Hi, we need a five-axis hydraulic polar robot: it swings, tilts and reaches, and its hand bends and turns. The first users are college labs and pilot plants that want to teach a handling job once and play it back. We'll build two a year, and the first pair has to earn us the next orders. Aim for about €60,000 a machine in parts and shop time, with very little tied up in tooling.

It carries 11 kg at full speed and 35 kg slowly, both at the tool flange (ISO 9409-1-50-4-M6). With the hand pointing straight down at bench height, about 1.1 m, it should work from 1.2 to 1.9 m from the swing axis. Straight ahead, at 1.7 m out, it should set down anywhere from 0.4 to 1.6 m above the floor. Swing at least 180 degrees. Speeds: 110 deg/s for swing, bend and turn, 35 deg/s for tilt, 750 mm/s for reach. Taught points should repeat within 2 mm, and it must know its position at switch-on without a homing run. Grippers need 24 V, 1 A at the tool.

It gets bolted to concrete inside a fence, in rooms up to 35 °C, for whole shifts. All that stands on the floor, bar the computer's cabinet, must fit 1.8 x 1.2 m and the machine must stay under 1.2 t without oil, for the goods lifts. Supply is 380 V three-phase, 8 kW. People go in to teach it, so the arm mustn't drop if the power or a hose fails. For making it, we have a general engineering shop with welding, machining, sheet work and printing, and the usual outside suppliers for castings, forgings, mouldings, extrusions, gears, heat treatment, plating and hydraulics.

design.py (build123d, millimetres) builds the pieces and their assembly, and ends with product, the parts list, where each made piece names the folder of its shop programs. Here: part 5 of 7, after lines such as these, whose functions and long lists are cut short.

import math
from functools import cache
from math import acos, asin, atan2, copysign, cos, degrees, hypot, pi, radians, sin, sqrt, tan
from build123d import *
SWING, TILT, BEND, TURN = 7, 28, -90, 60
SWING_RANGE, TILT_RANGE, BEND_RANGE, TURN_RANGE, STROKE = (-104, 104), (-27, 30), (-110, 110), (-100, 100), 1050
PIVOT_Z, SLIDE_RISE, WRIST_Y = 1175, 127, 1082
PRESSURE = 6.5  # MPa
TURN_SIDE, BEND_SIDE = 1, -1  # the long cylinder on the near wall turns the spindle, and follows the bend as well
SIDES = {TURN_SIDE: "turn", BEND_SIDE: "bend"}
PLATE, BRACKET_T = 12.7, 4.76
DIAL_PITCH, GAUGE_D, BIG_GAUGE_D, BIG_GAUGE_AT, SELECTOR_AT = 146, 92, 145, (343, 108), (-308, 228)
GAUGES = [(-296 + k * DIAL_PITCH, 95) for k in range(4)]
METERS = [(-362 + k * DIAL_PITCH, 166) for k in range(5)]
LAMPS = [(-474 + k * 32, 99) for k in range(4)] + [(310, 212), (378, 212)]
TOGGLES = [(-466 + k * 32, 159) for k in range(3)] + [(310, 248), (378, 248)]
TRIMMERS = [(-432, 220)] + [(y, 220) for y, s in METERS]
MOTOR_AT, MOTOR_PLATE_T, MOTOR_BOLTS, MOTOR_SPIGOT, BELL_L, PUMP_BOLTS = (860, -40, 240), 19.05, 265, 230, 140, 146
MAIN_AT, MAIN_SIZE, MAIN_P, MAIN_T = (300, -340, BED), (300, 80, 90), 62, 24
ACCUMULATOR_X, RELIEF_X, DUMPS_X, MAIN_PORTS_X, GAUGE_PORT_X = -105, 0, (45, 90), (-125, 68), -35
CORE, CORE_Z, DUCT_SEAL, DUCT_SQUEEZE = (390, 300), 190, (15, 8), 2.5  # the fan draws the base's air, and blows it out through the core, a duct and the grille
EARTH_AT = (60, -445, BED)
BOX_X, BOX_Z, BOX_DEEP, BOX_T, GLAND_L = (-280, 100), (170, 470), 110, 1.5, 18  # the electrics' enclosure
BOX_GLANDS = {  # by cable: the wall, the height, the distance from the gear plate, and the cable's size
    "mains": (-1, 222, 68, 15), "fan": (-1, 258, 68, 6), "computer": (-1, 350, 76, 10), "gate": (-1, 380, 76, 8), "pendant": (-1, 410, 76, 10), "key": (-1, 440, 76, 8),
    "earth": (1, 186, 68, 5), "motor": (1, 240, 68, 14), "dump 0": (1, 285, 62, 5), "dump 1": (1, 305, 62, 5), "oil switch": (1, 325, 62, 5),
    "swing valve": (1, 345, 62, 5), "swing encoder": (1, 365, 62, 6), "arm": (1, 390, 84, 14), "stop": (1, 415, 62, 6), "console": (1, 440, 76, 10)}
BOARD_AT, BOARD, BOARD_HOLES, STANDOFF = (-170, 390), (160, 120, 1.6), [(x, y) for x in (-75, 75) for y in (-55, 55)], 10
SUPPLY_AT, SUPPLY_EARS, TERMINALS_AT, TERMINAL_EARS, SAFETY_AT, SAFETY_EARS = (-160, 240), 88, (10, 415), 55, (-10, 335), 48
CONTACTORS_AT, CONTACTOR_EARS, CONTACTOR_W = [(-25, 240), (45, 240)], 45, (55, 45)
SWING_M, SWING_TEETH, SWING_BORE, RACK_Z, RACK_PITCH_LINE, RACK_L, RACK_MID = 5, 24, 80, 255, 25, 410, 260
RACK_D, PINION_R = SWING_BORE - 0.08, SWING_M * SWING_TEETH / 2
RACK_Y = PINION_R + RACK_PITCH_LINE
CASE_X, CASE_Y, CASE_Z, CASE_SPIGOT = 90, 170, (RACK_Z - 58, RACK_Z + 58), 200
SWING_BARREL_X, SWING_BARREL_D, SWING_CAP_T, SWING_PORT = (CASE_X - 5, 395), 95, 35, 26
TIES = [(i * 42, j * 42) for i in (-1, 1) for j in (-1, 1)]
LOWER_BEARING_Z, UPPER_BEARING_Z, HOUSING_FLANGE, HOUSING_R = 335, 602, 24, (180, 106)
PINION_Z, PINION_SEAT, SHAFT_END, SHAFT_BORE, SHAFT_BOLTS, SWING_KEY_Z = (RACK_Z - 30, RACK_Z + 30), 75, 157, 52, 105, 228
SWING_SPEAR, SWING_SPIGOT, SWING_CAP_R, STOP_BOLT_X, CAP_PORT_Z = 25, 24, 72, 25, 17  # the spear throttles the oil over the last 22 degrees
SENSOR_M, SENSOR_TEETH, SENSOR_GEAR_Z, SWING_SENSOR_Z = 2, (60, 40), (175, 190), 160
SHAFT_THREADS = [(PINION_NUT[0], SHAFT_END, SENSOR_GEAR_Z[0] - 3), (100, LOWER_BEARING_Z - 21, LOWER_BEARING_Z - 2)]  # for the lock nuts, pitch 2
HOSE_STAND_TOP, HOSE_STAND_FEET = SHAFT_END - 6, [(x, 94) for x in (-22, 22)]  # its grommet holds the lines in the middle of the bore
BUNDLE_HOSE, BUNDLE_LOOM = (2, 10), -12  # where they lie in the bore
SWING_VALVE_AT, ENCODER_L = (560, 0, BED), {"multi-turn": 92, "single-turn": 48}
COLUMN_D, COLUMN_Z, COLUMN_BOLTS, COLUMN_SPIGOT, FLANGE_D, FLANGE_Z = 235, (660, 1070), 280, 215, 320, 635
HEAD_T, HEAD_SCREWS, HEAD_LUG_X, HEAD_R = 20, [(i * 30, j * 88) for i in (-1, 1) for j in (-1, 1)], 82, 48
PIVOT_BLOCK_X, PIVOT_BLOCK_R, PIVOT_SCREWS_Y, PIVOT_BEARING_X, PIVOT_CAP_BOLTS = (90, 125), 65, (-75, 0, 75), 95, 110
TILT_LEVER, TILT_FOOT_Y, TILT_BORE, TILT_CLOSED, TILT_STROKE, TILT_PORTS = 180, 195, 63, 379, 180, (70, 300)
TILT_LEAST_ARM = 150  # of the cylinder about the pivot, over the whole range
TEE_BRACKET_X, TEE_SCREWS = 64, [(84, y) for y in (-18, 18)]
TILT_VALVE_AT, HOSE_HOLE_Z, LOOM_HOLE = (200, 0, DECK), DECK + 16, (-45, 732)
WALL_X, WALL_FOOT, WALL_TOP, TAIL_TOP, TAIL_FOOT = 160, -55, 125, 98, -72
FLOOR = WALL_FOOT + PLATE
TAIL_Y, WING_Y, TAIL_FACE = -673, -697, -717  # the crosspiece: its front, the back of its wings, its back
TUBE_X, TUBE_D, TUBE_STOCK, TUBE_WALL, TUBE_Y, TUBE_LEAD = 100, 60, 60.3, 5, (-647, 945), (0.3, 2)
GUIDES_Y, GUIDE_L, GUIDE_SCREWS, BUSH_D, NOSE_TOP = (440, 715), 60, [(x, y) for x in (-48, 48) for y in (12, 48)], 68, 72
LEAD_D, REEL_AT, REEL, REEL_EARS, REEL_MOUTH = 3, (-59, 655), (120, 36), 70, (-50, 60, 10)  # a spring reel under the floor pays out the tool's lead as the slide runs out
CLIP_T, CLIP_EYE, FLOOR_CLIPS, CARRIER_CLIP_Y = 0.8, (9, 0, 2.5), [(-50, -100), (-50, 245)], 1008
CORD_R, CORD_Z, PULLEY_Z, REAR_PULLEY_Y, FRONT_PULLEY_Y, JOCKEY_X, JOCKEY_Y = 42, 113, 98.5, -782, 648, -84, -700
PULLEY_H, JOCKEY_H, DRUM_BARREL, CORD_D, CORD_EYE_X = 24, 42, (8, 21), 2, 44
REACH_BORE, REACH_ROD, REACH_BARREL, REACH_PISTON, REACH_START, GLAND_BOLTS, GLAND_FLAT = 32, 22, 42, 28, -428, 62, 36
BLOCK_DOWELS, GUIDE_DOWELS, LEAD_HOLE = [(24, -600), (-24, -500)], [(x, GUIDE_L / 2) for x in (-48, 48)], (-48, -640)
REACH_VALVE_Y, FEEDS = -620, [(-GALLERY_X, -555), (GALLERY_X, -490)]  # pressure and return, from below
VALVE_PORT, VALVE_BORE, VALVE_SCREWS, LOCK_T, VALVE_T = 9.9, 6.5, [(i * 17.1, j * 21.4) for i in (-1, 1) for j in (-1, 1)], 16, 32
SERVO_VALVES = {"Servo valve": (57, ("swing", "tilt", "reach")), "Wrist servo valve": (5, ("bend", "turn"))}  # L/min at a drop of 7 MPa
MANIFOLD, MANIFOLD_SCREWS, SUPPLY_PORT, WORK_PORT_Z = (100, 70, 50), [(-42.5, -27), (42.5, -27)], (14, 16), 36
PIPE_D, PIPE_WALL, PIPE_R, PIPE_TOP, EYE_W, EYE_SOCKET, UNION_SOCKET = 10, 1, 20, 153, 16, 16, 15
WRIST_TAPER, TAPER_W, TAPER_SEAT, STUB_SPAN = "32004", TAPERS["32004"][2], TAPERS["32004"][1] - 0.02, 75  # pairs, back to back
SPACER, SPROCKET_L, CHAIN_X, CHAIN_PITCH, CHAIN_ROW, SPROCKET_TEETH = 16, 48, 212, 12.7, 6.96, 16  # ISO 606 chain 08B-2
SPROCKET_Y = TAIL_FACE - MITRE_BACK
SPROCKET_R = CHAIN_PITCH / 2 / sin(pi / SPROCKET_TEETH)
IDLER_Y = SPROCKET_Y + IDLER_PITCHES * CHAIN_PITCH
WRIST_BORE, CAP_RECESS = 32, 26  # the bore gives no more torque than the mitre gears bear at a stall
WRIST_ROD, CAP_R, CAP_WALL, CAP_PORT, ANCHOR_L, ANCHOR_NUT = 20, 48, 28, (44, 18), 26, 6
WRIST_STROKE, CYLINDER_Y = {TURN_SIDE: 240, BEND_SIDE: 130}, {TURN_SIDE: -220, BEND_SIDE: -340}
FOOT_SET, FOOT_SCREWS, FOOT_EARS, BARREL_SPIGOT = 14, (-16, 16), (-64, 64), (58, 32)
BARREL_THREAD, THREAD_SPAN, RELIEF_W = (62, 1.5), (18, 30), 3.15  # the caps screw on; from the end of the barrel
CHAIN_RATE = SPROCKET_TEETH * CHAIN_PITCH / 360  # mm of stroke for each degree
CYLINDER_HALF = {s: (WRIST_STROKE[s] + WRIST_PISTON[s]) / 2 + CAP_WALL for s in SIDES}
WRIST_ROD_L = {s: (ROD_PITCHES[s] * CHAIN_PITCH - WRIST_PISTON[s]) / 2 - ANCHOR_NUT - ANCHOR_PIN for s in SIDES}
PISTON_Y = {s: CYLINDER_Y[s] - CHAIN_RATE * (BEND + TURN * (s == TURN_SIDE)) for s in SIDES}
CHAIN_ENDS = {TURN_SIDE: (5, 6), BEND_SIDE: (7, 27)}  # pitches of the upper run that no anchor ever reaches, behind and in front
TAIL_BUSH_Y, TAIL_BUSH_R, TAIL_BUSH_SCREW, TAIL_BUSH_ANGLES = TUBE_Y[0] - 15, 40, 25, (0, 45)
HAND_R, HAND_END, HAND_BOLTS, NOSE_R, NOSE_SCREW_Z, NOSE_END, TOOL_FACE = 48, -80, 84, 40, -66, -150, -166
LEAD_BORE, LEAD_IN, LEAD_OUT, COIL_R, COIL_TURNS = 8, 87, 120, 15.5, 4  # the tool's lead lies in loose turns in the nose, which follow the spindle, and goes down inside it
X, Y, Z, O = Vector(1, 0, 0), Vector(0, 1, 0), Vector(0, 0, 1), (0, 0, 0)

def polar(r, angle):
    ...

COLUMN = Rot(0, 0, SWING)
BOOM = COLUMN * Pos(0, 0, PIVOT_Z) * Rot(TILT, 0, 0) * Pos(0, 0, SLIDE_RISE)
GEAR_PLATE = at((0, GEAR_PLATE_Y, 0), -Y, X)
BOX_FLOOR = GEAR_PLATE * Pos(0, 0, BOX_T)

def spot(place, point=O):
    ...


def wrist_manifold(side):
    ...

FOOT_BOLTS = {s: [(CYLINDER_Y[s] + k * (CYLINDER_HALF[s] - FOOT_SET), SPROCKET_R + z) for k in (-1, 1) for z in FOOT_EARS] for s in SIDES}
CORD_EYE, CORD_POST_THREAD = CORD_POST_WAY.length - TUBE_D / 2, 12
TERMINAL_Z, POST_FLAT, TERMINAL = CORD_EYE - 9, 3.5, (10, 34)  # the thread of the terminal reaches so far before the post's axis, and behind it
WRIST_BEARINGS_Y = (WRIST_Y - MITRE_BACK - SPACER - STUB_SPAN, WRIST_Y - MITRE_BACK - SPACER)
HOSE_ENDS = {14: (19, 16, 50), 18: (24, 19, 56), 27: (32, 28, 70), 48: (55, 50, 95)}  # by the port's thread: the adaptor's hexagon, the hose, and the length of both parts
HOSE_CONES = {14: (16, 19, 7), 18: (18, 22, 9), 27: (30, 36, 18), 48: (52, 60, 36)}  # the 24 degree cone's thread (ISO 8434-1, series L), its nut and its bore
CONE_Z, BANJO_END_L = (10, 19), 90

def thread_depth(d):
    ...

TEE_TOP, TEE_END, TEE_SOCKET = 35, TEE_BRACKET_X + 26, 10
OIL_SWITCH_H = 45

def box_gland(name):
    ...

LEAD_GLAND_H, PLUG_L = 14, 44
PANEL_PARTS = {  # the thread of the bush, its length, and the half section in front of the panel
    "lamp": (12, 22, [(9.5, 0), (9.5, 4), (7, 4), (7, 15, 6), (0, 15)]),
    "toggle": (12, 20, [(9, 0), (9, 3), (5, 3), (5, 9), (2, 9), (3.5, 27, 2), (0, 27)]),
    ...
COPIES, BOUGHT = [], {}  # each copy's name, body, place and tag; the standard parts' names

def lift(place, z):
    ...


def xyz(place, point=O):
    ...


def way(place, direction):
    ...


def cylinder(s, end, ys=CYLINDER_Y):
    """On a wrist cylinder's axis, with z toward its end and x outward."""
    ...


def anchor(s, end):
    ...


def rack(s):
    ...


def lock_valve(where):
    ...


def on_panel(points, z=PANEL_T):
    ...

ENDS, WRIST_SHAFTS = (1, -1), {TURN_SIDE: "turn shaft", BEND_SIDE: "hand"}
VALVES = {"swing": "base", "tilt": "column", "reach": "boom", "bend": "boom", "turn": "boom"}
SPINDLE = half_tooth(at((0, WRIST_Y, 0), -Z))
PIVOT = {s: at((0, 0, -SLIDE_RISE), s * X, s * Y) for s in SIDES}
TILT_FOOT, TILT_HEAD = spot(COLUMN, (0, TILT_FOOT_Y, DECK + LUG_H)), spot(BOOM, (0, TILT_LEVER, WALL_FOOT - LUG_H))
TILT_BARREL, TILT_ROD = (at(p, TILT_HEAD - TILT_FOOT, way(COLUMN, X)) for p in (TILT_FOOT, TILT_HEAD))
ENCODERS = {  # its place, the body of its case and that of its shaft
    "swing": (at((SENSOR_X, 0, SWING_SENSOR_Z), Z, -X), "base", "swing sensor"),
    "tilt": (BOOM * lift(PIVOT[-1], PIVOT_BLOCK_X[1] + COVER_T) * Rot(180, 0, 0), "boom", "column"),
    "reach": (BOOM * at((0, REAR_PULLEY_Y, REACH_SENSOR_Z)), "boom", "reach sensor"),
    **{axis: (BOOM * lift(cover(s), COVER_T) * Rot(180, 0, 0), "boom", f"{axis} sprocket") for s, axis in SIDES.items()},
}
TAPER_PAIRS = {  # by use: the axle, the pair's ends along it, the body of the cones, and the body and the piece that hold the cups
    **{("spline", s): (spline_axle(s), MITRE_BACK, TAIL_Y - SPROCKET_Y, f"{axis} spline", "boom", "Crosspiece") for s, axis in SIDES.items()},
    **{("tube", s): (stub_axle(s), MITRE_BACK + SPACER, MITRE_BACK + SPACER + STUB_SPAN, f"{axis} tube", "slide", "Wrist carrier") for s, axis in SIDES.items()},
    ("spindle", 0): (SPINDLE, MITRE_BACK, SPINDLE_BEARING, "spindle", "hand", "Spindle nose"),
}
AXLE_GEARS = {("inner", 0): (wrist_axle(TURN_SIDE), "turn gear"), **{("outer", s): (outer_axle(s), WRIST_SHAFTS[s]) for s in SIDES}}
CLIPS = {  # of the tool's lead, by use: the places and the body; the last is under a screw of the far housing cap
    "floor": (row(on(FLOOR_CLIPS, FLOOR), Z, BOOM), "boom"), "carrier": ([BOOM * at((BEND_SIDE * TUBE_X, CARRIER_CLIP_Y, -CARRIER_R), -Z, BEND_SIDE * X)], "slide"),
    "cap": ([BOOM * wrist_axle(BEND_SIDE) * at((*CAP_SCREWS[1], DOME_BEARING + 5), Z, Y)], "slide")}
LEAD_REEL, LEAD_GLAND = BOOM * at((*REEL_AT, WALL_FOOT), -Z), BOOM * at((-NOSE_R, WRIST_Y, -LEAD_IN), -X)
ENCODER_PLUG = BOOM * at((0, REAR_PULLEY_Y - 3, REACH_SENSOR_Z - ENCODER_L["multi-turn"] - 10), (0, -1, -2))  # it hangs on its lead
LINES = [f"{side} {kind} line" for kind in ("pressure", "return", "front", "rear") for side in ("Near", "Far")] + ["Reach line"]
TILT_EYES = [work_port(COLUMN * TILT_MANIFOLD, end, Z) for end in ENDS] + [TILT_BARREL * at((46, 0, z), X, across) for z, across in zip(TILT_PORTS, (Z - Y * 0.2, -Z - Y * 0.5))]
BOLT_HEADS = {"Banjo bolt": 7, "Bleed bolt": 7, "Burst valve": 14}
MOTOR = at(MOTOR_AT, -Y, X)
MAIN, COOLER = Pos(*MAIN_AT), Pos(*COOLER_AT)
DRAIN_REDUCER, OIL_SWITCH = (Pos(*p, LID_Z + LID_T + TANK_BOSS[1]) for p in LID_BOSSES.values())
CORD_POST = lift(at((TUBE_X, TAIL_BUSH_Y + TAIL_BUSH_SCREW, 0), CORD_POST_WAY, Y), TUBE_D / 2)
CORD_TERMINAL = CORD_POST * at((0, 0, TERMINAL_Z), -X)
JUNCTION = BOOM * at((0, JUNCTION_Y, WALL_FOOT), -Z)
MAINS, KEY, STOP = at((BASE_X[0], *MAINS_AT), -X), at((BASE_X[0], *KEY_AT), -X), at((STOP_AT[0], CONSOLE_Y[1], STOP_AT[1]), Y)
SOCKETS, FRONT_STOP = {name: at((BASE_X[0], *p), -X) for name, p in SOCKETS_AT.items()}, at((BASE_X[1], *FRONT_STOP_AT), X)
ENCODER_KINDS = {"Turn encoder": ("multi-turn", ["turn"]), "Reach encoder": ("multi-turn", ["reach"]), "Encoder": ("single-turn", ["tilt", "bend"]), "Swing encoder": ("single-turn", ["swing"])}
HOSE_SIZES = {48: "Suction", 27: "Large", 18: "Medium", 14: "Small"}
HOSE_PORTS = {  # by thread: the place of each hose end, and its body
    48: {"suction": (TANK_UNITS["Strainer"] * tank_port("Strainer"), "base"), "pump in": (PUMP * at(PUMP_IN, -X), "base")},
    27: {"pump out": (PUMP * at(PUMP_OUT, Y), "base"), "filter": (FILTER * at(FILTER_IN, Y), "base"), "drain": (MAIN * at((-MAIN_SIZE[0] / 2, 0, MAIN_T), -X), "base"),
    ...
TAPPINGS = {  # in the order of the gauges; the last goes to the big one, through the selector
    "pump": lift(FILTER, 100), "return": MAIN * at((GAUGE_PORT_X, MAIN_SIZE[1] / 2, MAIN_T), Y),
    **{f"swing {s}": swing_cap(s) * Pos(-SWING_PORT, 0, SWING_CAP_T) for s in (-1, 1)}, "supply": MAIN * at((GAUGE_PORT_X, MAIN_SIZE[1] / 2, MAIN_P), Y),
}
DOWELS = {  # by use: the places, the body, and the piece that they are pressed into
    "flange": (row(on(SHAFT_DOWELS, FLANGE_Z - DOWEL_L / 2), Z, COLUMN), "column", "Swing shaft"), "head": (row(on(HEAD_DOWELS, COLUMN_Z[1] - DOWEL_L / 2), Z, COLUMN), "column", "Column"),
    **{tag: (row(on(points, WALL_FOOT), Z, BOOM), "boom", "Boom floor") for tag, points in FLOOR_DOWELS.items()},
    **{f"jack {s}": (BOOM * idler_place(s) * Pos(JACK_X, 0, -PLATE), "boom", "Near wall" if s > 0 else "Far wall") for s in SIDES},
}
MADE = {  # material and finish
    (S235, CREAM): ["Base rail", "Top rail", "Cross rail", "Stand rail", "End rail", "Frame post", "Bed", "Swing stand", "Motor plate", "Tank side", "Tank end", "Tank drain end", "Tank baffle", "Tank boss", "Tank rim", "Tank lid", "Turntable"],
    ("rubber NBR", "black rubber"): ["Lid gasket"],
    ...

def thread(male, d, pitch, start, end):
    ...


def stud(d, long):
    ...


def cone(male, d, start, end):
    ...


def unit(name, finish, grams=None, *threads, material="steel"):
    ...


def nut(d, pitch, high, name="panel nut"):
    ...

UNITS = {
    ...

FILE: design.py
    **{piece: unit(name, finish, None, thread(True, 14, 1.5, -EYE_W, -EYE_W - 10), *more) for piece, name, finish, more in (
        ("Banjo bolt", "banjo bolt M14x1.5 with seals", "brass", []), ("Bleed bolt", "banjo bolt M14x1.5 with seals, head tapped M8", "brass", [thread(False, 8, 1.25, BOLT_HEADS["Bleed bolt"], 0)]),
        ("Burst valve", "hose burst valve in a banjo bolt M14x1.5, shuts at 30 L/min", "zinc steel", []))},
    "Bleed valve": unit("bleed valve M8 with cap", "brass", None, thread(True, 8, 1.25, 0, -5), material="brass"),
    "Gauge coupling": unit("test coupling M14x1.5 with the end of a 4 mm gauge hose", "zinc steel", None, stud(14, 10)),
    "Line nut": unit("union nut M16x1.5 with cutting ring for 10 mm line", "zinc steel", None, thread(False, 16, 1.5, -9, 0)),
    "Union": unit("cutting-ring stud union 10 mm, M14x1.5", "zinc steel", None, stud(14, 10)),
    **{f"{size} adaptor": unit(f"stud adaptor M{d} to cone M{HOSE_CONES[d][0]}", "zinc steel", None, stud(d, thread_depth(d)), cone(True, d, *CONE_Z[::-1])) for d, size in HOSE_SIZES.items()},
    **{f"{size} hose end": unit(f"crimped hose end with swivel nut M{HOSE_CONES[d][0]}", "zinc steel", None, cone(False, d, *CONE_Z)) for d, size in HOSE_SIZES.items()},
    "Hose tee": unit("bulkhead hose tee DN10 with a live swivel below, M16x1.5", "zinc steel", None, thread(True, 16, 1.5, (TEE_BRACKET_X, 0, 0), (TEE_END, 0, 0)), *(cone(True, 18, k * TEE_TOP, k * (TEE_TOP - 11)) for k in ENDS)),
    "Tee nut": nut(16, 1.5, 6, "bulkhead nut"),
}


def piece_list():
    pieces = {name: {"folder": name.lower().replace(" ", "_"), "material": material, "finish": finish} for (material, finish), names in MADE.items() for name in names}
    pieces["Cord post"]["threads"] = [thread(True, 10, 1.5, 0, CORD_POST_THREAD)]
    pieces["Tail bush"]["threads"] = [thread(False, 10, 1.5, *((*polar(r, a), TAIL_BUSH_SCREW) for r in (TAIL_BUSH_R, TUBE_D / 2))) for a in TAIL_BUSH_ANGLES]
    pieces["Wrist cap"]["threads"] = [thread(False, *BARREL_THREAD, CAP_WALL + BARREL_SPIGOT[1], CAP_WALL + THREAD_SPAN[0])]
    for s, axis in SIDES.items():
        pieces[f"{axis.capitalize()} barrel"]["threads"] = [thread(True, *BARREL_THREAD, *(k * (CYLINDER_HALF[s] - CAP_WALL - z) for z in THREAD_SPAN)) for k in ENDS]
        pieces[f"{axis.capitalize()} rod"]["threads"] = [thread(False, 12, 1.75, *ends) for ends in ((0, 24), (WRIST_ROD_L[s], WRIST_ROD_L[s] - 24))]
    pieces["Swing shaft"]["threads"] = [thread(True, d, 2, start, end) for d, start, end in SHAFT_THREADS]
    pieces["Swing cap"]["threads"] = [thread(False, 16, 2, (STOP_BOLT_X, 0, SWING_CAP_T), (STOP_BOLT_X, 0, -SWING_SPIGOT))]
    pieces["Rack case"]["threads"] = [thread(False, 12, 1.75, *((x, s * RACK_Y + u, RACK_Z + v) for x in (CASE_X, CASE_X - 18))) for s in SIDES for u, v in TIES]
    return pieces | UNITS | {name: {"bought": size} for name, size in BOUGHT.items()}


def copies(piece, tag=..., side=...):
    return [c for c in COPIES if c["piece"] == piece and tag in (..., c["tag"]) and side in (..., c["side"])]


def names(*key, **more):
    return [c["name"] for c in copies(*key, **more)]


def one(*key, **more):
    return names(*key, **more)[0]


def joined(how, firsts, seconds):
    """Joins that pair two lists, or all of one with the single copy in the other."""
    count = max(len(firsts), len(seconds))
    return [[a, b, how] for a, b in zip(firsts * (count // len(firsts)), seconds * (count // len(seconds)))]


def join_list():
    posts, ends = names("Frame post"), names("Tank end") + names("Tank drain end")
    welds = [(names(rail, tag), [long]) for rail in ("Cross rail", "End rail") for tag, longs in (("low", "Base rail"), ("high", "Top rail")) for long in names(longs)]
    welds += [(posts[3 * k:3 * k + 3], [names(rail)[k]]) for k in (0, 1) for rail in ("Base rail", "Top rail")]
    welds += [(names("Stand rail"), [long]) for long in names("Base rail")]
    welds += [(names("Cross rail", "low") + names("Stand rail") + names("Swing stand") + names("Motor plate") + names("Tank side") + ends + names("Tank baffle"), names("Bed"))]
    welds += [(names("Tank side") + ends, names("Tank rim")), *((ends + names("Tank baffle"), [side]) for side in names("Tank side"))]
    welds += [(names("Tank boss", "end"), names("Tank drain end")), (names("Tank boss", "lid"), names("Tank lid")), (names("Sleeve end"), names("Rack sleeve")), (names("Duct half"), names("End panel")), (names("Guard end"), names("Gear guard"))]
    welds += [(names("Collar half"), names("Far deck cover") + names("Near deck cover")), (names("Near wall") + names("Far wall") + names("Boom rib"), names("Boom floor"))]
    welds += [(names("Near console cheek") + names("Far console cheek"), names(other)) for other in ("Console hood", "Console deck")] + [(names("Console hood"), names("Console deck"))]
    joins = [j for pair in welds for j in joined("weld", *pair)]
    joins += [j for line in LINES for j in joined("solder", names("Banjo eye", line), names(line))] + [[one("Union", line), one(line), "crimp"] for line in LINES[:4]]
    joins += [j for nuts in (names("Union", "tilt"), names("Line nut")) for j in joined("crimp", nuts, names("Tilt feed line"))]
    joins += [[one("Union", "drop pipe"), one("Drop pipe"), "crimp"], [one("Duct seal"), one("Cooler"), "glue"]]
    presses = [(names("Guide bush", "middle"), names("Middle guide")), (names("Guide bush", "nose"), names("Nose guide")), (names("Idler bush"), names("Idler sprocket")),
               (names("Pulley bush"), names("Front pulley") + names("Jockey pulley")), (names("Drive stub"), names("Drive tube")),
               *((names("Stub pin", side=s), names("Drive stub", side=s)) for s in SIDES),
               *((names("Wrist bearing cup", f"{tag} {end}", s), names(use[-1])) for (tag, s), use in TAPER_PAIRS.items() for end in ("near", "far")),
               (names("Bearing NA4904 outer ring"), names("Near tail housing") + names("Far tail housing")),
               (names("Bearing NA4902 outer ring"), names("Bend trunnion")), (names("Bearing HK3012 outer ring"), names("Hand cover")), (names("Spindle seal"), names("Spindle nose")),
               (names("Shaft liner"), names("Swing shaft")),
               (names("Guide wiper"), names("Guide bush")), (names("Wrist wiper"), names("Gland bush")), (names("Reach wiper"), names("Reach bush")),
               (names("Swing pinion"), names("Swing shaft")), (names("Rack sleeve") + names("Case seal"), names("Rack case")), (names("Housing seal"), names("Bearing housing")),
               (names("Wall pin"), names("Crosspiece")), (names("Housing pin"), names("Crosspiece")),
               (names("Clinch nut", "hood"), names("Console hood")), (names("Clinch nut", "hatch"), names("Far deck cover")), *((names("Dowel", tag), names(use[2])) for tag, use in DOWELS.items()),
               (names("Swing bearing cup"), names("Bearing housing")), (names("Swing bearing cone"), names("Swing shaft"))]  # the bearing nut draws the lower cone along its seat to set the preload
    return joins + [j for pair in presses for j in joined("press", *pair)]


def joint(name, kind, parent, place, axis, limits=None, moves=None):
    return {"name": name, "type": kind, "on": parent, "moves": moves or name, "at": xyz(place), "axis": way(place, axis), **({"range": [round(v, 2) for v in limits]} if limits else {})}


def from_pose(limits, pose):
    return [v - pose for v in limits]


def joint_list():
    wrist, closed = BOOM * Pos(0, WRIST_Y, 0), TILT_CLOSED - (TILT_HEAD - TILT_FOOT).length
    joints = [
        joint("swing", "hinge", "base", Pos(0, 0, UPPER_BEARING_Z), Z, from_pose(SWING_RANGE, SWING), "column"),
        joint("tilt", "hinge", "column", COLUMN * Pos(0, 0, PIVOT_Z), X, from_pose(TILT_RANGE, TILT), "boom"),
        joint("reach", "slide", "boom", BOOM * Pos(0, GUIDES_Y[1], 0), Y, (0, STROKE), "slide"),  # the piston lands on cap and gland, through its cushions
        joint("bend", "hinge", "slide", wrist, X, from_pose(BEND_RANGE, BEND), "hand"),
        joint("turn", "hinge", "hand", wrist, Z, from_pose(TURN_RANGE, TURN), "spindle"),
        joint("pump shaft", "hinge", "base", MOTOR, Z),  # it runs all the time, and no axis is coupled to it but by the oil
        joint("swing sensor", "hinge", "base", ENCODERS["swing"][0], Z),
        *(joint(f"rack {s}", "slide", "base", rack(s), Z, sorted(-s * PINION_R * radians(a) for a in from_pose(SWING_RANGE, SWING))) for s in SIDES),
        joint("tilt barrel", "hinge", "column", TILT_BARREL, X),
        joint("tilt rod", "slide", "tilt barrel", TILT_ROD, Z, (closed, closed + TILT_STROKE)),
        *(joint(name, "hinge", "boom", BOOM * Pos(x, y, PULLEY_Z), Z) for name, x, y in (("reach sensor", 0, REAR_PULLEY_Y), ("front pulley", 0, FRONT_PULLEY_Y), ("jockey", JOCKEY_X, JOCKEY_Y))),
        joint("turn gear", "hinge", "hand", wrist, X),
        joint("turn shaft", "hinge", "slide", wrist, X),
    ]
    for s, axis in SIDES.items():
        stroke = [CYLINDER_Y[s] - PISTON_Y[s] + k * WRIST_STROKE[s] / 2 for k in (-1, 1)]
        joints += [joint(f"{axis} tube", "hinge", "slide", BOOM * Pos(s * TUBE_X, WRIST_BEARINGS_Y[1] - TAPER_W / 2, 0), Y),
                   joint(f"{axis} spline", "hinge", "boom", BOOM * Pos(s * TUBE_X, TAIL_FACE, 0), Y),
                   joint(f"{axis} sprocket", "hinge", "boom", BOOM * Pos(s * CHAIN_X, SPROCKET_Y, 0), X),
                   joint(f"{axis} idler", "hinge", "boom", BOOM * Pos(s * CHAIN_X, IDLER_Y, 0), X),
                   joint(f"{axis} rod", "slide", "boom", BOOM * cylinder(s, 1, PISTON_Y), Z, stroke)]
    return joints


def couple(follows, drive, ratio, *between, **more):
    return {"follows": follows, "drive": drive, "ratio": round(ratio, 5), **({"between": list(between)} if between else {}), **more}


def couple_list():
    gear = lambda tag, s=0: one("Axle gear" if (tag, s) in AXLE_GEARS else "Mitre gear", tag, s)
    couples = [
        *(couple(f"rack {s}", "swing", -s * radians(PINION_R), one("Swing rack", s), one("Swing pinion")) for s in SIDES),
        couple("swing sensor", "swing", -SENSOR_TEETH[0] / SENSOR_TEETH[1], one("Sensor pinion"), one("Sensor wheel")),
        couple("reach sensor", "reach", degrees(1 / CORD_R), cable=True),
        couple("turn gear", "turn", TURN_SIDE, gear("inner"), gear("spindle")),
    ]
    for s, axis in SIDES.items():
        sprocket = one("Tail sprocket", side=s)
        couples += [couple(f"{axis} tube", "turn shaft" if s == TURN_SIDE else "bend", -s, gear("tube", s), gear("outer", s)),
                    couple(f"{axis} spline", f"{axis} tube", 1, one("Ball spline shaft", side=s), one("Ball spline nut", side=s)),
                    couple(f"{axis} sprocket", f"{axis} spline", -s, gear("sprocket", s), gear("spline", s)),
                    couple(f"{axis} idler", f"{axis} sprocket", 1, one("Idler sprocket", side=s), sprocket, belt="Near chain-1" if s > 0 else "Far chain-1"),
                    couple(f"{axis} rod", f"{axis} sprocket", -CHAIN_RATE, cable=True)]
    return couples


def drive_list():
    """Rated at four fifths of the pump's pressure, which leaves the rest to the servo valve. Tilt is given as it lifts (it pulls with two thirds of that), reach as it pulls."""
    push = lambda bore, rod_d=0: PRESSURE * pi / 4 * (bore ** 2 - rod_d ** 2)
    wrist = push(WRIST_BORE, WRIST_ROD) * SPROCKET_R / 1000
    rows = [("swing", "Swing barrel-1", "Swing rack-1", push(SWING_BORE) * PINION_R / 1000, 110),
            ("tilt", "Tilt cylinder barrel-1", "Tilt cylinder rod-1", push(TILT_BORE) * TILT_LEAST_ARM / 1000, 35),
            ("reach", "Reach barrel-1", "Reach piston-1", push(REACH_BORE, REACH_ROD), 750),
            ("bend", "Bend barrel-1", "Bend piston-1", wrist, 110),
            ("turn", "Turn barrel-1", "Turn piston-1", wrist, 110)]
    return [{"joint": name, "by": [fixed, moving], "rated": round(0.8 * peak), "peak": round(peak), "speed": speed, **({"with": "bend"} if name == "turn" else {})} for name, fixed, moving, peak, speed in rows]


# ---- Hoses, cables, chain runs and the cord. A waypoint is a body, a point and the way the line runs there.

def via(body, frame, *points):
    return [[body, xyz(frame, p), way(frame, Vector(heading).normalized())] for p, heading in points]


def back(waypoints):
    return [[body, p, [-v for v in heading]] for body, p, heading in reversed(waypoints)]


def hose_mouth(tag):
    d = next(d for d, ports in HOSE_PORTS.items() if tag in ports)
    place, body = HOSE_PORTS[d][tag]
    return via(body, place, ((0, 0, HOSE_ENDS[d][2]), Z))


def cable(d, finish, *runs):
    return {"d": d, "finish": finish, "through": sum(runs, [])}


def in_base(*points):
    return via("base", Pos(), *points)


def in_column(*points):
    return via("column", COLUMN, *points)


def on_boom(*points):
    return via("boom", BOOM, *points)


def hose_list():
    def hose(d, start, between, end):
        return cable(HOSE_ENDS[d][1], "black rubber", hose_mouth(start) if isinstance(start, str) else start, between, back(hose_mouth(end)) if isinstance(end, str) else end)
    hoses = [
        hose(48, "suction", in_base(((430, -60, 556), -Y), ((445, -255, 410), (0.2, -0.4, -1)), ((640, -299, 240), (1, 0, -0.1))), "pump in"),
        hose(27, "pump out", in_base(((700, -330, 540), -X), ((510, -342, 330), -Z)), "filter"),
        hose(27, "drain", in_base(((-60, -315, 115), (-1, 0.2, 0.5)), ((-125, -283, 395), (-0.1, 0, 1)), ((-282, -230, 620), (-1, 0.3, 0))), "cooler in"),
        hose(27, "cooler out", in_base(((-302, 97, 616), (1, 0.5, 0.1))), "tank"),
        hose(14, "case", in_base(((780, -200, 500), (-0.7, 0.6, 0.6)), ((430, 130, 615), (-1, 0.6, 0)), ((300, 195, 630), (-1, 0.45, 0.15)), ((185, 240, 660), (-1, 0.35, 0))), "drop pipe"),
    ]
    for s, z, k in ((-1, MAIN_P, 0), (1, MAIN_T, 1)):  # pressure, then return
        (u, y), x = (BUNDLE_HOSE[0], s * BUNDLE_HOSE[1]), -FEEDS[k][0]
        loop = ((((62, -205, -100), (0.8, -1, -0.4)), ((105, -254, -178), (0.1, -0.3, -1)), ((102, -330, -236), (-0.1, -1, -0.1)), ((60, -460, -200), (-0.7, -1, 0.1))),
                (((25, -212, -92), (0.7, -1, -0.2)), ((76, -274, -163), (0.1, -0.6, -1)), ((72, -340, -206), (-0.2, -1, -0.1))))[k]
        hoses += [
            hose(18, f"main 0 {z}", in_base(((175, y - 95, 92 - 14 * s), Y), ((u + 66, y, 78), -X), ((u, y, HOSE_STAND_TOP - 7), Z), ((u, y, SHAFT_END + 30), Z)) + in_column(((u, y, COLUMN_Z[0] - 130), Z)), f"tee foot {s}"),
            hose(18, f"tee top {s}", in_column(((x, -14, COLUMN_Z[1] - 40), Z), ((x, -15, COLUMN_Z[1] + 8), (0, -0.2, 1)), ((x, -76, 1140), (0, -1, 0.2))) + on_boom(*loop), f"boom {k}"),
            hose(14, f"main 1 {z}", in_base(((MAIN_AT[0] + MAIN_PORTS_X[1], -120, 98 - 12 * s), Y)), f"swing feed {s}"),
            hose(14, f"swing work {s}", in_base(((570, s * 165, 165), (0.2, 0, 1)), ((560, s * 150, 360), (-0.3, -s * 0.2, 1)), ((475, s * 108, 448), (-1, -s * 0.45, 0))), f"swing cap {s}"),
        ]
    tails = [via(body, eye, ((BANJO_END_L, 0, EYE_W / 2), X)) for eye, body in zip(TILT_EYES, ("column", "column", "tilt barrel", "tilt barrel"))]
    hoses += [hose(14, tails[1], in_column(((150, 45, 965), (-0.55, 0.8, 0.25))), back(tails[2])), hose(14, tails[0], [], back(tails[3]))]
    selector, gauges = on_panel([SELECTOR_AT], -PANEL_PARTS["selector"][1])[0], on_panel([*GAUGES, BIG_GAUGE_AT], -42)
    dial = lambda place: via("base", place, ((0, -35, -22), Y), (O, Z))
    ways = {"pump": [((615, -375, 250), Z), ((730, -400, 590), X)], "return": [((290, -215, 200), Z), ((330, -200, 600), (1, 0, 0.3)), ((700, -190, 625), X)],
            "swing -1": [((640, -90, 330), (0.4, 0, 1)), ((760, -20, 600), (1, 0, 0.4))], "swing 1": [((640, 70, 330), (0.4, 0, 1)), ((760, 140, 600), (1, 0, 0.4))],
            "supply": [((265, -222, 200), Z), ((320, -230, 600), (1, 0, 0.3)), ((700, -260, 625), X)]}
    for (tag, place), gauge in zip(TAPPINGS.items(), [*gauges[:4], None]):
        end = in_base(((905, spot(gauge).Y, 660), Z)) + dial(gauge) if gauge else via("base", selector, (O, Z))
        hoses.append(cable(4, "black rubber", via("base", place, ((0, 0, 34), Z)), in_base(*ways[tag]), end))
    return hoses + [cable(4, "black rubber", via("base", selector, ((6, 0, 0), -Z)), in_base(((940, -200, 660), Y), ((930, 270, 660), Y), ((905, BIG_GAUGE_AT[0], 690), (-0.5, 0.3, 1))), dial(gauges[4]))]


def valve_plug(axis):
    return via(VALVES[axis], lift(lock_valve(axis), LOCK_T), ((33, 0, VALVE_T + 11), -X))


def encoder_plug(axis):
    kind = next(kind for kind, axes in ENCODER_KINDS.values() if axis in axes)
    return via(ENCODERS[axis][1], ENCODERS[axis][0], ((0, 0, -ENCODER_L[kind]), Z))

def wire_list():
    def front(centre, high, x=0, y=0):
        return via("base", BOX_FLOOR, ((centre[0] + x, centre[1] + y, high), Z))

    def box(x, y):
        return via("boom", JUNCTION, ((x, y, 36), Z))

    def gland(name, finish, inside, *outside):
        """A cable from inside the enclosure, through its gland, and on."""
        return cable(BOX_GLANDS[name][3], finish, inside, via("base", GEAR_PLATE * box_gland(name), ((0, 0, -4), Z), ((0, 0, GLAND_L + 2), Z)), *outside)

    def contactor(k, side, z, high):
        return via("base", GEAR_PLATE, ((CONTACTORS_AT[k][0] + side * CONTACTOR_W[k] / 2, z, high), side * X))

    def coil(k, side, x, high):
        return via("base", GEAR_PLATE, ((CONTACTORS_AT[k][0] + x, CONTACTORS_AT[k][1] + side * (CONTACTOR_EARS - 8), high), side * Y))

    def safety(side, x, high):
        return via("base", GEAR_PLATE, ((SAFETY_AT[0] + x, SAFETY_AT[1] + side * 22.5, high), side * Y))

    def strip_aslant(x, y, rise=-1):
        return via("base", BOX_FLOOR, ((TERMINALS_AT[0] + x, TERMINALS_AT[1] + y, 45), (1, rise, 1)))

    def behind(place, kind):
        return via("base", place, ((0, 0, -PANEL_PARTS[kind][1]), Z))
    supply, strip, board = (lambda x=0, y=0, c=c, h=h: front(c, h, x, y) for c, h in ((SUPPLY_AT, 38), (TERMINALS_AT, 45), (BOARD_AT, STANDOFF + BOARD[2])))
    power, signal, loom, earth, chain = "black rubber", "#2f6a4f plastic", "#d9dbe0 plastic", "#a8b820 plastic", "yellow plastic"
    out_of_column, stop_back, row_z = Vector(*polar(1, LOOM_HOLE[0])), -PANEL_PARTS["stop"][1], CONTACTORS_AT[0][1]
    wires = [
        gland("mains", power, contactor(0, -1, *BOX_GLANDS["mains"][1:3]), via("base", MAINS, ((0, 0, -12), Z), ((0, 0, 30), Z), ((0, 0, 220), Z))),
        cable(14, power, contactor(0, 1, row_z, 68), back(contactor(1, -1, row_z, 68))),
        gland("motor", power, contactor(1, 1, *BOX_GLANDS["motor"][1:3]), in_base(((270, -478, 248), (1, 0, 0.3)), ((450, -450, 380), (1, 0.4, 0.5)), ((640, -220, 450), (0.6, 1, 0.25)), ((800, 20, 510), (0.6, 0.8, 0))), via("base", MOTOR, ((0, 188, -140), -Y))),
        gland("fan", power, contactor(0, -1, *BOX_GLANDS["fan"][1:3]), in_base(((-335, -420, 255), Y), ((-318, -300, 252), Y)), via("base", COOLER, ((84, -45, CORE_Z), Y))),
        gland("earth", earth, coil(0, -1, 10, 68), in_base(((145, -465, 155), -Z), ((95, -450, 105), (-1, 0.2, -0.6)), (Vector(EARTH_AT) + Z * 6, -Z))),
        gland("computer", loom, strip(-40, -12), in_base(((-370, -440, 280), (-0.3, 0.5, -1))), behind(SOCKETS["Computer socket"], "socket")),
        gland("gate", chain, strip(-30, -4), in_base(((-410, -460, 310), (-0.3, 0.2, -1))), behind(SOCKETS["Gate socket"], "socket")),
        gland("pendant", chain, strip(-40, 4), in_base(((-390, -420, 370), (-0.4, 1, -1))), behind(SOCKETS["Pendant socket"], "socket")),
        gland("key", chain, strip(-30, 14), behind(KEY, "key")),
        cable(6, power, contactor(0, -1, row_z + 20, 20), via("base", GEAR_PLATE, ((SUPPLY_AT[0] + SUPPLY_EARS - 8, SUPPLY_AT[1] + 20, 20), -X))),
        cable(5, "red plastic", supply(-50, 35), in_base(((-225, -458, 310), (-0.3, 0, 1))), back(board(-68, -30))),
        cable(5, "red plastic", supply(70, 40), in_base(((-88, -466, 312), (0.1, 0, 1))), via("base", BOX_FLOOR, ((TERMINALS_AT[0] - 44, TERMINALS_AT[1] - 20, 36), Y))),
        cable(8, loom, board(68, 18), in_base(((-76, -442, 412), (1, -0.1, 0.2))), via("base", BOX_FLOOR, ((TERMINALS_AT[0] - TERMINAL_EARS + 8, TERMINALS_AT[1] + 5, 36), X))),
        cable(6, "red plastic", board(73, -26), in_base(((-82, -438, 378), (1, -0.3, 1))), via("base", BOX_FLOOR, ((TERMINALS_AT[0] - TERMINAL_EARS + 8, TERMINALS_AT[1] - 12, 26), X))),
        cable(8, chain, safety(1, 20, 25), via("base", GEAR_PLATE, ((TERMINALS_AT[0], TERMINALS_AT[1] - 20, 25), Y))),
        *(cable(4, "red plastic", safety(-1, x, 60), back(coil(k, 1, -10, 60))) for k, x in enumerate((-25, 34))),
        cable(4, earth, via("base", BOX_FLOOR, ((TERMINALS_AT[0] + 40, TERMINALS_AT[1] - 20, 14), -Y), ((45, 320, 14), -Y)), back(coil(0, 1, 20, 15))),
        *(gland(f"dump {k}", signal, strip(10 + 7 * k, -16), in_base(((290, -430 + 10 * k, 290 + 20 * k), (1, 0.8, 0))), via("base", MAIN, ((x, 0, MAIN_SIZE[2] + 70), -Z))) for k, x in enumerate(DUMPS_X)),
        gland("oil switch", chain, strip(25, -16), in_base(((250, -440, 350), (1, 0.4, 0.5)), ((320, -340, 450), (0.2, 1, 1)), ((330, -150, 560), Y), ((275, 170, 600), (-0.2, 1, 0.1))), via("base", OIL_SWITCH, ((0, 0, OIL_SWITCH_H), -Z))),
        gland("swing valve", signal, strip_aslant(33, -16), in_base(((420, -440, 330), X), ((630, -420, 190), (0.3, 1, -0.3)), ((625, -150, 180), Y), ((585, -70, 192), (-1, 0.6, 0))), valve_plug("swing")),
        gland("swing encoder", signal, strip_aslant(38, -6), in_base(((155, -445, 325), (0, 0.3, -1)), ((130, -430, 150), (-0.2, 0.3, -1)), ((108, -395, 120), Y), ((0, -250, 150), (-1, 0.6, 0)), ((-130, -130, 85), Y)), encoder_plug("swing")),
        gland("stop", chain, strip_aslant(42, 6, 0), in_base(((340, -440, 460), (1, 0, 0.3)), ((600, -435, 535), (1, 0, 0.25)), ((850, -430, 600), (1, 0, 0.1))), via("base", FRONT_STOP, ((0, 0, stop_back), Z))),
        cable(6, chain, via("base", FRONT_STOP, ((6, 0, stop_back), -Z)), in_base(((985, -350, 610), Y), ((920, 400, 670), (-0.2, 0.6, 1)), ((860, 405, 712), (-1, -0.4, 0.5)), ((822, 394, 738), (-1, 0, 0.7))), via("base", STOP, ((0, 0, stop_back), Z))),
        gland("arm", loom, strip_aslant(0, 0, 0), in_base(((186, -485, 446), (0.2, 0, 1)), ((110, -455, 534), (-1, 0.5, 0.2)), ((70, -380, 530), (0, 1, -0.3)), ((70, -280, 420), (0, 0.3, -1)), ((122, -170, 135), (0, 1, -0.5)), ((50, -105, 100), -X),
                                              ((BUNDLE_LOOM, -56, 90), (-0.2, 1, 0)), ((BUNDLE_LOOM, 0, HOSE_STAND_TOP - 7), Z), ((BUNDLE_LOOM, 0, SHAFT_END + 30), Z)),
              in_column(((BUNDLE_LOOM, 0, COLUMN_Z[0] - 130), Z), ((-18, 0, COLUMN_Z[0] - 10), Z), ((-22, -20, 700), (0.2, -0.8, 1)), ((23, -48, 737), (1, -0.15, 0.15)), (out_of_column * 100 + Z * LOOM_HOLE[1], out_of_column),
                        (out_of_column * 122 + Z * LOOM_HOLE[1], out_of_column), ((175, -165, 718), (0.1, -1, 0)), ((120, -225, 720), (-1, 0, 0.1)),  # slack for the tilt lies on the turntable
                        ((62, -205, 775), (-0.4, 0.3, 1)), ((46, -188, 884), (0, -0.1, 1))), on_boom(((36, -280, -190), (-0.1, -0.6, 1))), back(box(35, -20))),
        cable(4, "#b8402e plastic", box(45, -20), on_boom(((112, -250, -72), Y), ((112, -130, -90), (0, 1, -0.5))),
              in_column(((116, -46, 1016), (0.1, 0.2, -1)), ((115, -49, 938), (-0.1, -0.2, -1)), ((72, -102, 820), (-0.3, -0.4, -1)), ((120, -125, 752), (1, 0.2, 0)), ((165, -65, 820), (0.6, 0.7, 0.4)), ((188, -46, 829), (1, 0.6, 0))), valve_plug("tilt")),
        cable(7, loom, in_column(((*HEAD_SCREWS[2], COLUMN_Z[1] + HEAD_T + 12), (1, -0.5, 0.2)), ((118, -108, 1084), (0.6, 1, -0.1)), ((138, -50, 1105), (0.1, 0.5, 1))),
              via("boom", BOOM * PIVOT[1], ((*polar(PIVOT_CAP_BOLTS / 2, 135), PIVOT_BLOCK_X[1] + 6), -Z))),  # earth strap across the tilt bearings
        cable(6, signal, box(-35, -20), on_boom(((-120, -300, -130), Y), ((-235, -80, -127), Y)), encoder_plug("tilt")),
        cable(5, signal, box(0, 20), on_boom(((-48, -470, -112), -Y), ((-50, -600, -112), -Y), ((*LEAD_HOLE, WALL_FOOT - 6), Z), ((*LEAD_HOLE, 20), Z), ((-64, -628, 100), (-0.1, 0.2, 1))), valve_plug("reach")),
        cable(6, signal, box(15, 20), on_boom(((40, -600, -105), -Y), ((10, -750, -92), -Y)), via("boom", ENCODER_PLUG, ((0, 0, PLUG_L), -Z), (O, -Z)), encoder_plug("reach")),
    ]
    for s, axis in SIDES.items():
        wires += [cable(5, "#6f9fc8 plastic", box(s * 42, 0), on_boom(((s * 150, -500, -88), (s, -1, 0)), ((s * 268, -632, -10), (s * 0.2, -0.2, 1))), valve_plug(axis)),
                  cable(6, "#6f9fc8 plastic", box(s * 30, 20), on_boom(((s * 200, -600, -95), (s, -1, 0)), ((s * (360 + 25 * s), -770, -55), (s, -0.5, 0.3))), encoder_plug(axis))]
    rows = [(LAMPS[:4], 22), (TOGGLES[:3], 20), (METERS, 20), (TRIMMERS, 18), (LAMPS[4:], 22), (TOGGLES[3:], 20)]
    fork = in_base(((925, -400, 655), (0.2, 0.3, 1)))
    wires.append(gland("console", loom, strip_aslant(14, 14, 0), in_base(((220, -455, 455), (1, 0.2, 0.3)), ((340, -460, 500), (1, 0, 0.3)), ((600, -450, 560), X)), fork))
    for points, deep in rows:  # the console's loom forks to each row, and goes on from back to back
        backs = [via("base", p, (O, Z)) for p in on_panel(points, -deep)]
        wires.append(cable(5, loom, fork, in_base(((935, -330, 685), Y), ((940, points[0][0] - 50, 680), Y)) * (points[0][0] > 0), backs[0]))
        wires += [cable(5, loom, back(a), b) for a, b in zip(backs, backs[1:])]
    ear_top = (WALL_X + PLATE + 8, *FOOT_BOLTS[TURN_SIDE][-1])
    wires.append(cable(3, "#6f9fc8 plastic", via("boom", BOOM * wrist_manifold(TURN_SIDE), ((*MANIFOLD_SCREWS[1], MANIFOLD[2] + 8), Z)),  # the near cylinder's earth lead
                       on_boom(((205, -450, 100), (-0.5, 1, 0.2)), ((178, -340, 126), Y), ((172, -200, 104), Y), ((200, -100, 104), (0.2, 1, -0.2)), (ear_top, -X))))
    return wires + tool_leads(box(-15, -20))


def tool_leads(start):
    """From the junction box to the reel, from there over the slide and round the bend axis into the nose, and down the spindle; its two cores hang from the tool stub."""
    def clip(use, k=0):
        place, body = CLIPS[use][0][k], CLIPS[use][1]
        along = Y if Vector(way(place, Y)).dot(Vector(way(BOOM, Y))) > 0 else -Y
        return via(body, place, *((Vector(CLIP_EYE) + along * y, along) for y in (-5, 5)))
    x, wrist, tool = FLOOR_CLIPS[0][0] + CLIP_EYE[0], BOOM * Pos(0, WRIST_Y, 0), BOOM * lift(SPINDLE, 46 - TOOL_FACE)
    feed = cable(LEAD_D, "black rubber", start, on_boom(((-25, -330, -112), Y), ((x, -260, -62), (0, 1, 0.8)), ((x, -190, FLOOR + 3), Y)), clip("floor"), clip("floor", 1),
                 on_boom(((-30, 330, -50), (0.2, 1, -0.4)), ((-25, 450, -62), Y)), via("boom", LEAD_REEL, ((0, REEL[0] / 2, 12), -Y)))
    reach = via("boom", LEAD_REEL, ((REEL_MOUTH[0], -REEL_MOUTH[1], REEL_MOUTH[2]), -Y)) + clip("carrier") + via("slide", wrist, ((-140, -48, -52), (-1, 0.5, 0.9))) + clip("cap")
    bend = via("slide", wrist, ((-172, 40, -34), (-0.5, 1, -0.3))) + via("hand", wrist, ((-150, 62, -92), (0.8, -0.3, -1))) + via("hand", LEAD_GLAND, ((0, 0, LEAD_GLAND_H), -Z), ((0, 0, -17), -Z))
    first, last, count, bight = 191, 360 * COIL_TURNS + 135, 6 * COIL_TURNS, 3 * LEAD_D
    turns = [(first + (last - first) * k / count, LEAD_IN + (LEAD_OUT - 2 * bight - LEAD_IN) * k / count) for k in range(count + 1)]
    turn = [w for k, (a, z) in enumerate(turns) for w in via("hand" if 2 * k < count else "spindle", BOOM * SPINDLE, ((*polar(COIL_R, a), z), polar(1, a + 90)))]
    down = via("spindle", BOOM * SPINDLE, ((2 - 2 * bight, 0, LEAD_OUT - bight), (0.1, -0.2, 1)), ((2 - bight, 0, LEAD_OUT), X), ((2, 0, LEAD_OUT + bight), Z)) + via("spindle", tool, ((0, 0, -40), Z))
    cores = [cable(3, "red plastic", via("spindle", tool, ((k, 0, -40), Z), ((k, 0, 0), Z)), via("spindle", BOOM, ((k * 3, WRIST_Y - 4 + 3 * k, -360 + 12 * k), -Z))) for k in (-1.7, 1.7)]
    return [feed, cable(LEAD_D, "black rubber", reach, bend, turn, down), *cores]


def pull_list():
    """The chain between each anchor and its sprocket, and the two cords that turn the reach encoder's drum."""
    pulls = []
    for s, axis in SIDES.items():
        x, (behind, ahead) = s * CHAIN_X, CHAIN_ENDS[s]
        start = lambda end: via(f"{axis} rod", BOOM * anchor(s, end), ((0, 0, ANCHOR_L), Z))
        pulls += [cable(11, "blackened steel", start(1), on_boom(((x, IDLER_Y - ahead * CHAIN_PITCH - 6, SPROCKET_R), Y))),
                  cable(11, "blackened steel", start(-1), via(f"{axis} sprocket", BOOM, ((x, SPROCKET_Y, SPROCKET_R), -Y)))]
    rim = lambda x, y, a, z=CORD_Z: ((x + polar(CORD_R, a)[0], y + polar(CORD_R, a)[1], z), polar(1, a + 90))
    leave, meet = (degrees(atan2(v, u)) + 270 for u, v in ((JOCKEY_X, JOCKEY_Y - FRONT_PULLEY_Y), (-JOCKEY_X, REAR_PULLEY_Y - JOCKEY_Y)))
    drum = lambda z, *angles: via("reach sensor", BOOM, *(rim(0, REAR_PULLEY_Y, a, z) for a in angles))
    front = on_boom(*(rim(0, FRONT_PULLEY_Y, a) for a in (0, 45, 90, 135, leave)), *(rim(JOCKEY_X, JOCKEY_Y, a) for a in (leave, meet)), rim(0, REAR_PULLEY_Y, meet, CORD_Z + CORD_D))
    rear = on_boom(rim(0, REAR_PULLEY_Y, 360, CORD_Z - CORD_D)) + via("slide", BOOM * CORD_POST, ((-POST_FLAT, 0, CORD_EYE), X))
    return pulls + [cable(CORD_D, "steel", via("slide", BOOM * CORD_TERMINAL, ((0, 0, -TERMINAL[0] - 20), -Z)), front, drum(CORD_Z + CORD_D, 270)), cable(CORD_D, "steel", drum(CORD_Z - CORD_D, 315), rear)]


# ---- Order of assembly

def put(piece, travel=0, along=Z, tag=..., side=..., frame=None, also=(), singly=False):
    """Steps that bring a piece's copies in along an axis of their own, or of the frame given; the other parts of a unit come along."""
    steps = {}
    for k, copy in enumerate(copies(piece, tag, side)):
        heading = tuple(round(v, 5) + 0 for v in way(frame or copy["place"], along))
        steps.setdefault((heading, k * bool(also or singly)), []).extend([copy["name"], *(names(other, tag, side)[k] for other in also)])
    return [{"put": batch, **({"from": list(heading), "travel": travel} if travel else {})} for (heading, _), batch in steps.items()]


def drop(*pieces, travel=700):
    return [step for piece in pieces for step in put(piece, travel, frame=Pos())]


def screw(piece, tag=..., side=..., singly=False):
    """Set screws, studs and the screws on turning parts go in with thread locker."""
    return put(piece, float(BOUGHT[piece].split("x")[-1]) + 5, Z, tag, side, singly=singly)


def fetched(steps, frame, moves):
    """Steps of single copies whose way out goes on round a corner, by the moves that a function gives for the copy's place in the frame."""
    places = {c["name"]: (frame.inverse() * c["place"]).position for c in COPIES}
    return [{"put": s["put"], "path": [[round(v * s["travel"], 3) for v in s["from"]], *(way(frame, move) for move in moves(places[s["put"][0]]))]} for s in steps]


def off_boom(steps):
    return fetched(steps, BOOM, lambda p: [Z * copysign(300, p.Z)])


def hose_ends(*tags):
    return [step for size in HOSE_SIZES.values() for tag in tags for step in put(f"{size} adaptor", 16 if size in ("Suction", "Large") else 11, Z, tag) + put(f"{size} hose end", 10, Z, tag)]


def group(name, steps, frame, *moves):
    """Built aside, then brought in by moves that are listed from its place outward."""
    return [{"group": name, "steps": steps}, {"put": ["@" + name], "path": [[round(v, 3) for v in way(frame, move)] for move in moves]}]


def bearing(code, tag, side, travel, along=Z):
    return put(f"Bearing {code} inner ring", travel, along, tag, side, also=[f"Bearing {code} outer ring"])


def taper(tag, side):
    return put("Wrist bearing cone", 90, Z, tag, side, also=["Wrist bearing cup"])


def splined_gear(tag, side):
    return put("Gear shim", 45, -Z, tag, side) + put("Mitre gear", 45, Z, tag, side) + put("End washer", 20, Z, tag, side) + screw("End screw", tag, side)


def valve_stack(axis, manifold=True):
    steps = (put("Valve manifold", 100, Z, axis) + screw("Manifold screw", axis)) * manifold
    steps += [step for piece in ("Shock valve", "Lock valve", *SERVO_VALVES) for step in put(piece, 80, Z, axis)]
    return steps + screw("Long valve screw", axis)


def encoder(axis):
    name = next(name for name, (_, axes) in ENCODER_KINDS.items() if axis in axes)
    return put(f"{name} case", 120 if axis == "swing" else 40, Z if axis == "swing" else -Z, axis, also=[f"{name} shaft"]) + screw("Encoder screw", axis)


def base_steps():
    world = Pos()
    frame = [{"put": ["Base rail-1"]}, {"put": ["Base rail-2"], "from": [0, 0, 1], "travel": 100}] + [step for piece in ("Cross rail", "End rail") for step in put(piece, 100, Z, "low", frame=world)]
    frame += drop("Stand rail", "Bed", "Swing stand", "Motor plate", "Tank side", "Tank end", "Tank drain end", "Tank baffle", "Tank rim") + put("Tank boss", 30, Z, "end") + drop("Frame post", "Top rail")
    frame += [step for piece in ("Cross rail", "End rail") for step in put(piece, 100, Z, "high", frame=world)] + put("Main plug", 60, Z, "tank") + put("Sight glass", 60)
    frame += fetched(put("Lid gasket", 5), world, lambda p: [Y * 400]) + group("lid", put("Tank lid") + put("Tank boss", 30, Z, "lid"), world, Z * 5, Y * 400) + screw("Tank screw", "lid")
    frame += group("drop pipe", put("Drain reducer") + put("Union", 15, Z, "drop pipe") + put("Drop pipe", 20), world, Z * 330) + put("Oil switch", 220)
    racks = put("Rack case") + put("Case seal", 20, -Z) + put("Grease nipple", 20, Z, "case") + group("sleeves", put("Rack sleeve") + put("Sleeve end", 10), world, X * -20)
    for s in SIDES:
        racks += group(f"rack {s}", put("Swing rack", tag=s) + put("Swing piston seal", 50, Z, s), world, X * 300)
    racks += put("Swing barrel", 300) + put("Tie rod", 40) + group("swing caps", put("Swing cap") + put("Swing cap seal", 25, -Z), world, X * 70)
    racks += put("Tie nut", 30) + group("stop bolts", put("Stop bolt") + put("Stop nut", 70, -Z), world, X * 80) + hose_ends("swing cap 1", "swing cap -1")
    racks += put("Gauge coupling", 11, Z, "swing 1") + put("Gauge coupling", 11, Z, "swing -1")
    shaft = put("Bearing housing") + put("Swing bearing cup", 60) + group("shaft", put("Swing shaft") + [{"put": ["Swing bearing cone-1"], "from": [0, 0, -1], "travel": 460}], world, Z * 480)
    shaft += [{"put": ["Swing bearing cone-2"], "from": [0, 0, -1], "travel": 230}] + put("Bearing nut", 190) + put("Swing key", 30, X) + put("Swing pinion", 140, -Z)
    shaft += put("Housing seal", 60) + put("Grease nipple", 20, Z, "housing")
    sensor = put("Sensor stand") + encoder("swing") + put("Sensor pinion", 40) + screw("Encoder set screw", "swing")
    sensor += put("Preload spring", 10, Z, "leaf", frame=world) + put("Pinion leaf", 20) + put("Leaf circlip", 10)
    swing = group("rack drive", racks, world, Z * 3, Y * -800) + group("swing shaft", shaft, world, Z * 600) + screw("Case bolt")
    swing += [{"put": names(piece), "path": [[0, 0, -down], [250, 0, 0]]} for piece, down in (("Sensor wheel", 45), ("Pinion nut", 30))] + group("swing sensor", sensor, world, X * -200, Y * -700)
    swing += group("hose stand", put("Hose stand") + put("Shaft grommet", 15, -Z), world, Z * 1, X * 250) + fetched(screw("Foot screw", "hose stand", singly=True), world, lambda p: [X * 250])
    feet = screw("Foot screw", "plates", singly=True)
    swing += fetched(feet[2:], world, lambda p: [X * -80, Z * 700])
    round_motor = lambda tag: fetched(screw("Pump set screw", tag, singly=True), Pos(*MOTOR_AT), lambda p: [X * (copysign(160, p.X + 1) - p.X), Z * (240 - p.Z), X * 600])
    pump = [{"put": names("Pump motor") + names("Motor shaft"), "path": [[0, 84, 0], [400, 0, 0]]}] + round_motor("motor") + put("Coupling", 200) + fetched(screw("Coupling set screw", "motor"), world, lambda p: [Z * 240, X * 600])
    pump += put("Bell housing", 200) + round_motor("bell") + put("Vane pump", 80, also=["Pump shaft"]) + screw("Pump set screw", "pump") + hose_ends("pump in", "pump out", "case")
    pump += fetched(put("Coupling set screw", 210, Z, "pump"), world, lambda p: [X * 600]) + put("Return filter", 220) + put("Breather", 110) + put("Strainer", 400) + screw("Tank screw", "unit")
    block_ = put("Main manifold") + put("Main plug", 30, Z, "manifold") + put("Pressure filter", 30) + put("Relief valve", 70) + put("Dump valve", 70)
    block_ += [step for tag in ("pump", "return", "supply") for step in put("Gauge coupling", 11, Z, tag)] + hose_ends("filter", "drain", *(f"main {i} {z}" for i in (0, 1) for z in (MAIN_P, MAIN_T)))
    pump += group("main manifold", block_, world, Z * 3, Y * -400) + screw("Main manifold screw") + put("Accumulator", 30) + put("Cooler", 200, -X) + put("Duct seal", 20) + screw("Cooler screw") + valve_stack("swing")
    pump += hose_ends("suction", "tank", "drop pipe", "cooler in", "cooler out", *(f"swing {use} {s}" for use in ("feed", "work") for s in SIDES))
    gear = put("Gear plate") + put("Enclosure", 20) + put("Standoff", 20) + put("Amplifier board", 30) + screw("Board screw")
    gear += [step for piece in ("Power supply", "Contactor", "Second contactor", "Safety relay", "Terminal strip") for step in put(piece, 50)] + screw("Gear screw")
    return frame + swing + pump + group("electrics", gear, world, Y * -200) + feet[:2] + screw("Earth screw") + put("Enclosure lid", 30) + screw("Enclosure screw")


def column_steps():
    table = put("Turntable") + put("Tilt lug", 50, Y, "foot") + screw("Lug screw")
    risers = [step for s in SIDES for step in fetched(hose_ends(f"tee foot {s}"), COLUMN, lambda p: [(0, -3 * s, -37), (0, 3 * s - p.Y, -30), Z * -490, (200, -240, 0), Z * 900])]  # their hoses are fed up the shaft
    steps = put("Shaft liner", 80) + put("Dowel", 20, Z, "flange") + put("Swing flange", 120) + screw("Flange bolt") + put("Tee bracket", 50) + screw("Tee bracket screw") + put("Hose tee", 40, -X) + put("Tee nut", 30)
    steps += put("Line nut", 15) + hose_ends("tee top 1", "tee top -1") + risers + put("Column", 150)
    steps += group("turntable", table, COLUMN, Z * 400) + screw("Column bolt") + put("Column grommet", 25, -Z) + put("Dowel", 20, Z, "head")
    manifold = put("Tilt feed line", 80) + group("tilt manifold", put("Valve manifold", tag="tilt") + put("Union", 15, Z, "tilt"), COLUMN, X * 15, Z * 500) + screw("Manifold screw", "tilt")
    ram = put("Tilt cylinder barrel", 150, Y, frame=COLUMN, also=["Tilt cylinder rod"]) + put("Tilt pin", 90, Z, "foot") + screw("Pin set screw", "foot")
    return steps + put("Column head", 50) + screw("Head bolt") + manifold + valve_stack("tilt", False) + ram


def wrist_steps():
    carrier = put("Wrist carrier") + put("Grease nipple", 20, Z, "carrier") + put("Lead clip", 20, Z, "carrier") + screw("Cleat screw", "carrier")
    for s in SIDES:
        nut = group(f"spline nut {s}", put("Ball spline nut", side=s) + put("Nut key", 10, X, side=s), BOOM, Y * -70)
        tube = put("Drive tube", side=s) + put("Drive stub", 50, -Z, side=s) + put("Stub pin", 50, side=s) + nut + screw("Nut set screw", side=s)
        carrier += taper("tube far", s) + group(f"drive tube {s}", tube, BOOM, Y * -170) + put("Stub spacer", 100, -Z, side=s) + taper("tube near", s) + put("Short spacer", 50, -Z, "stub", s)
        carrier += put("Centring ring", 50, side=s) + splined_gear("tube", s)
    spindle = put("Spindle nose") + taper("spindle near", 0) + put("Spindle spacer", 110) + taper("spindle far", 0) + put("Spindle seal", 20, -Z) + put("Spindle", 150) + splined_gear("spindle", 0) + put("Lead gland", 15)
    shaft = put("Turn shaft") + put("Toe shim", 130) + put("Axle gear", 130, -Z, "inner") + put("Axle shim", 110, Z, "inner")
    hand = put("Hand shell") + group("spindle", spindle, BOOM, Z * -80) + screw("Nose screw") + put("Grease nipple", 20, Z, "hand")
    hand += group("trunnion", put("Bend trunnion") + bearing("NA4902", "pilot", 0, 20, -Z), BOOM, X * BEND_SIDE * 30) + put("Seal ring", 100)
    hand += group("turn shaft", shaft, BOOM, X * TURN_SIDE * 100) + group("hand cover", put("Hand cover") + bearing("HK3012", "hand", 0, 20), BOOM, X * TURN_SIDE * 110) + screw("Hand screw")
    for s in SIDES:
        hand += put("Hand seal", 100, side=s) + put("Axle shim" if s == TURN_SIDE else "Trunnion shim", 100, -Z, "outer") + put("Axle gear", 100, Z, "outer", s) + put("Long spacer", 80, side=s)
        hand += put("Gear housing", 140, X, side=s) + bearing("3004", "dome", s, 30) + put("End washer", 20, Z, "outer", s) + screw("End screw", "outer", s) + put("Housing cap", 20, side=s)
    hand += put("Lead clip", 30, Z, "cap") + screw("Housing cap screw") + put("Grease nipple", 20, Z, "dome")
    steps = group("carrier", carrier, BOOM, Y * 1620) + put("Rod screw", 120) + screw("Tube set screw")
    return steps + group("hand", hand, BOOM, Y * 100) + off_boom(put("Gear housing screw", 145, singly=True)) + put("Tool stub", 20) + screw("Tool screw")
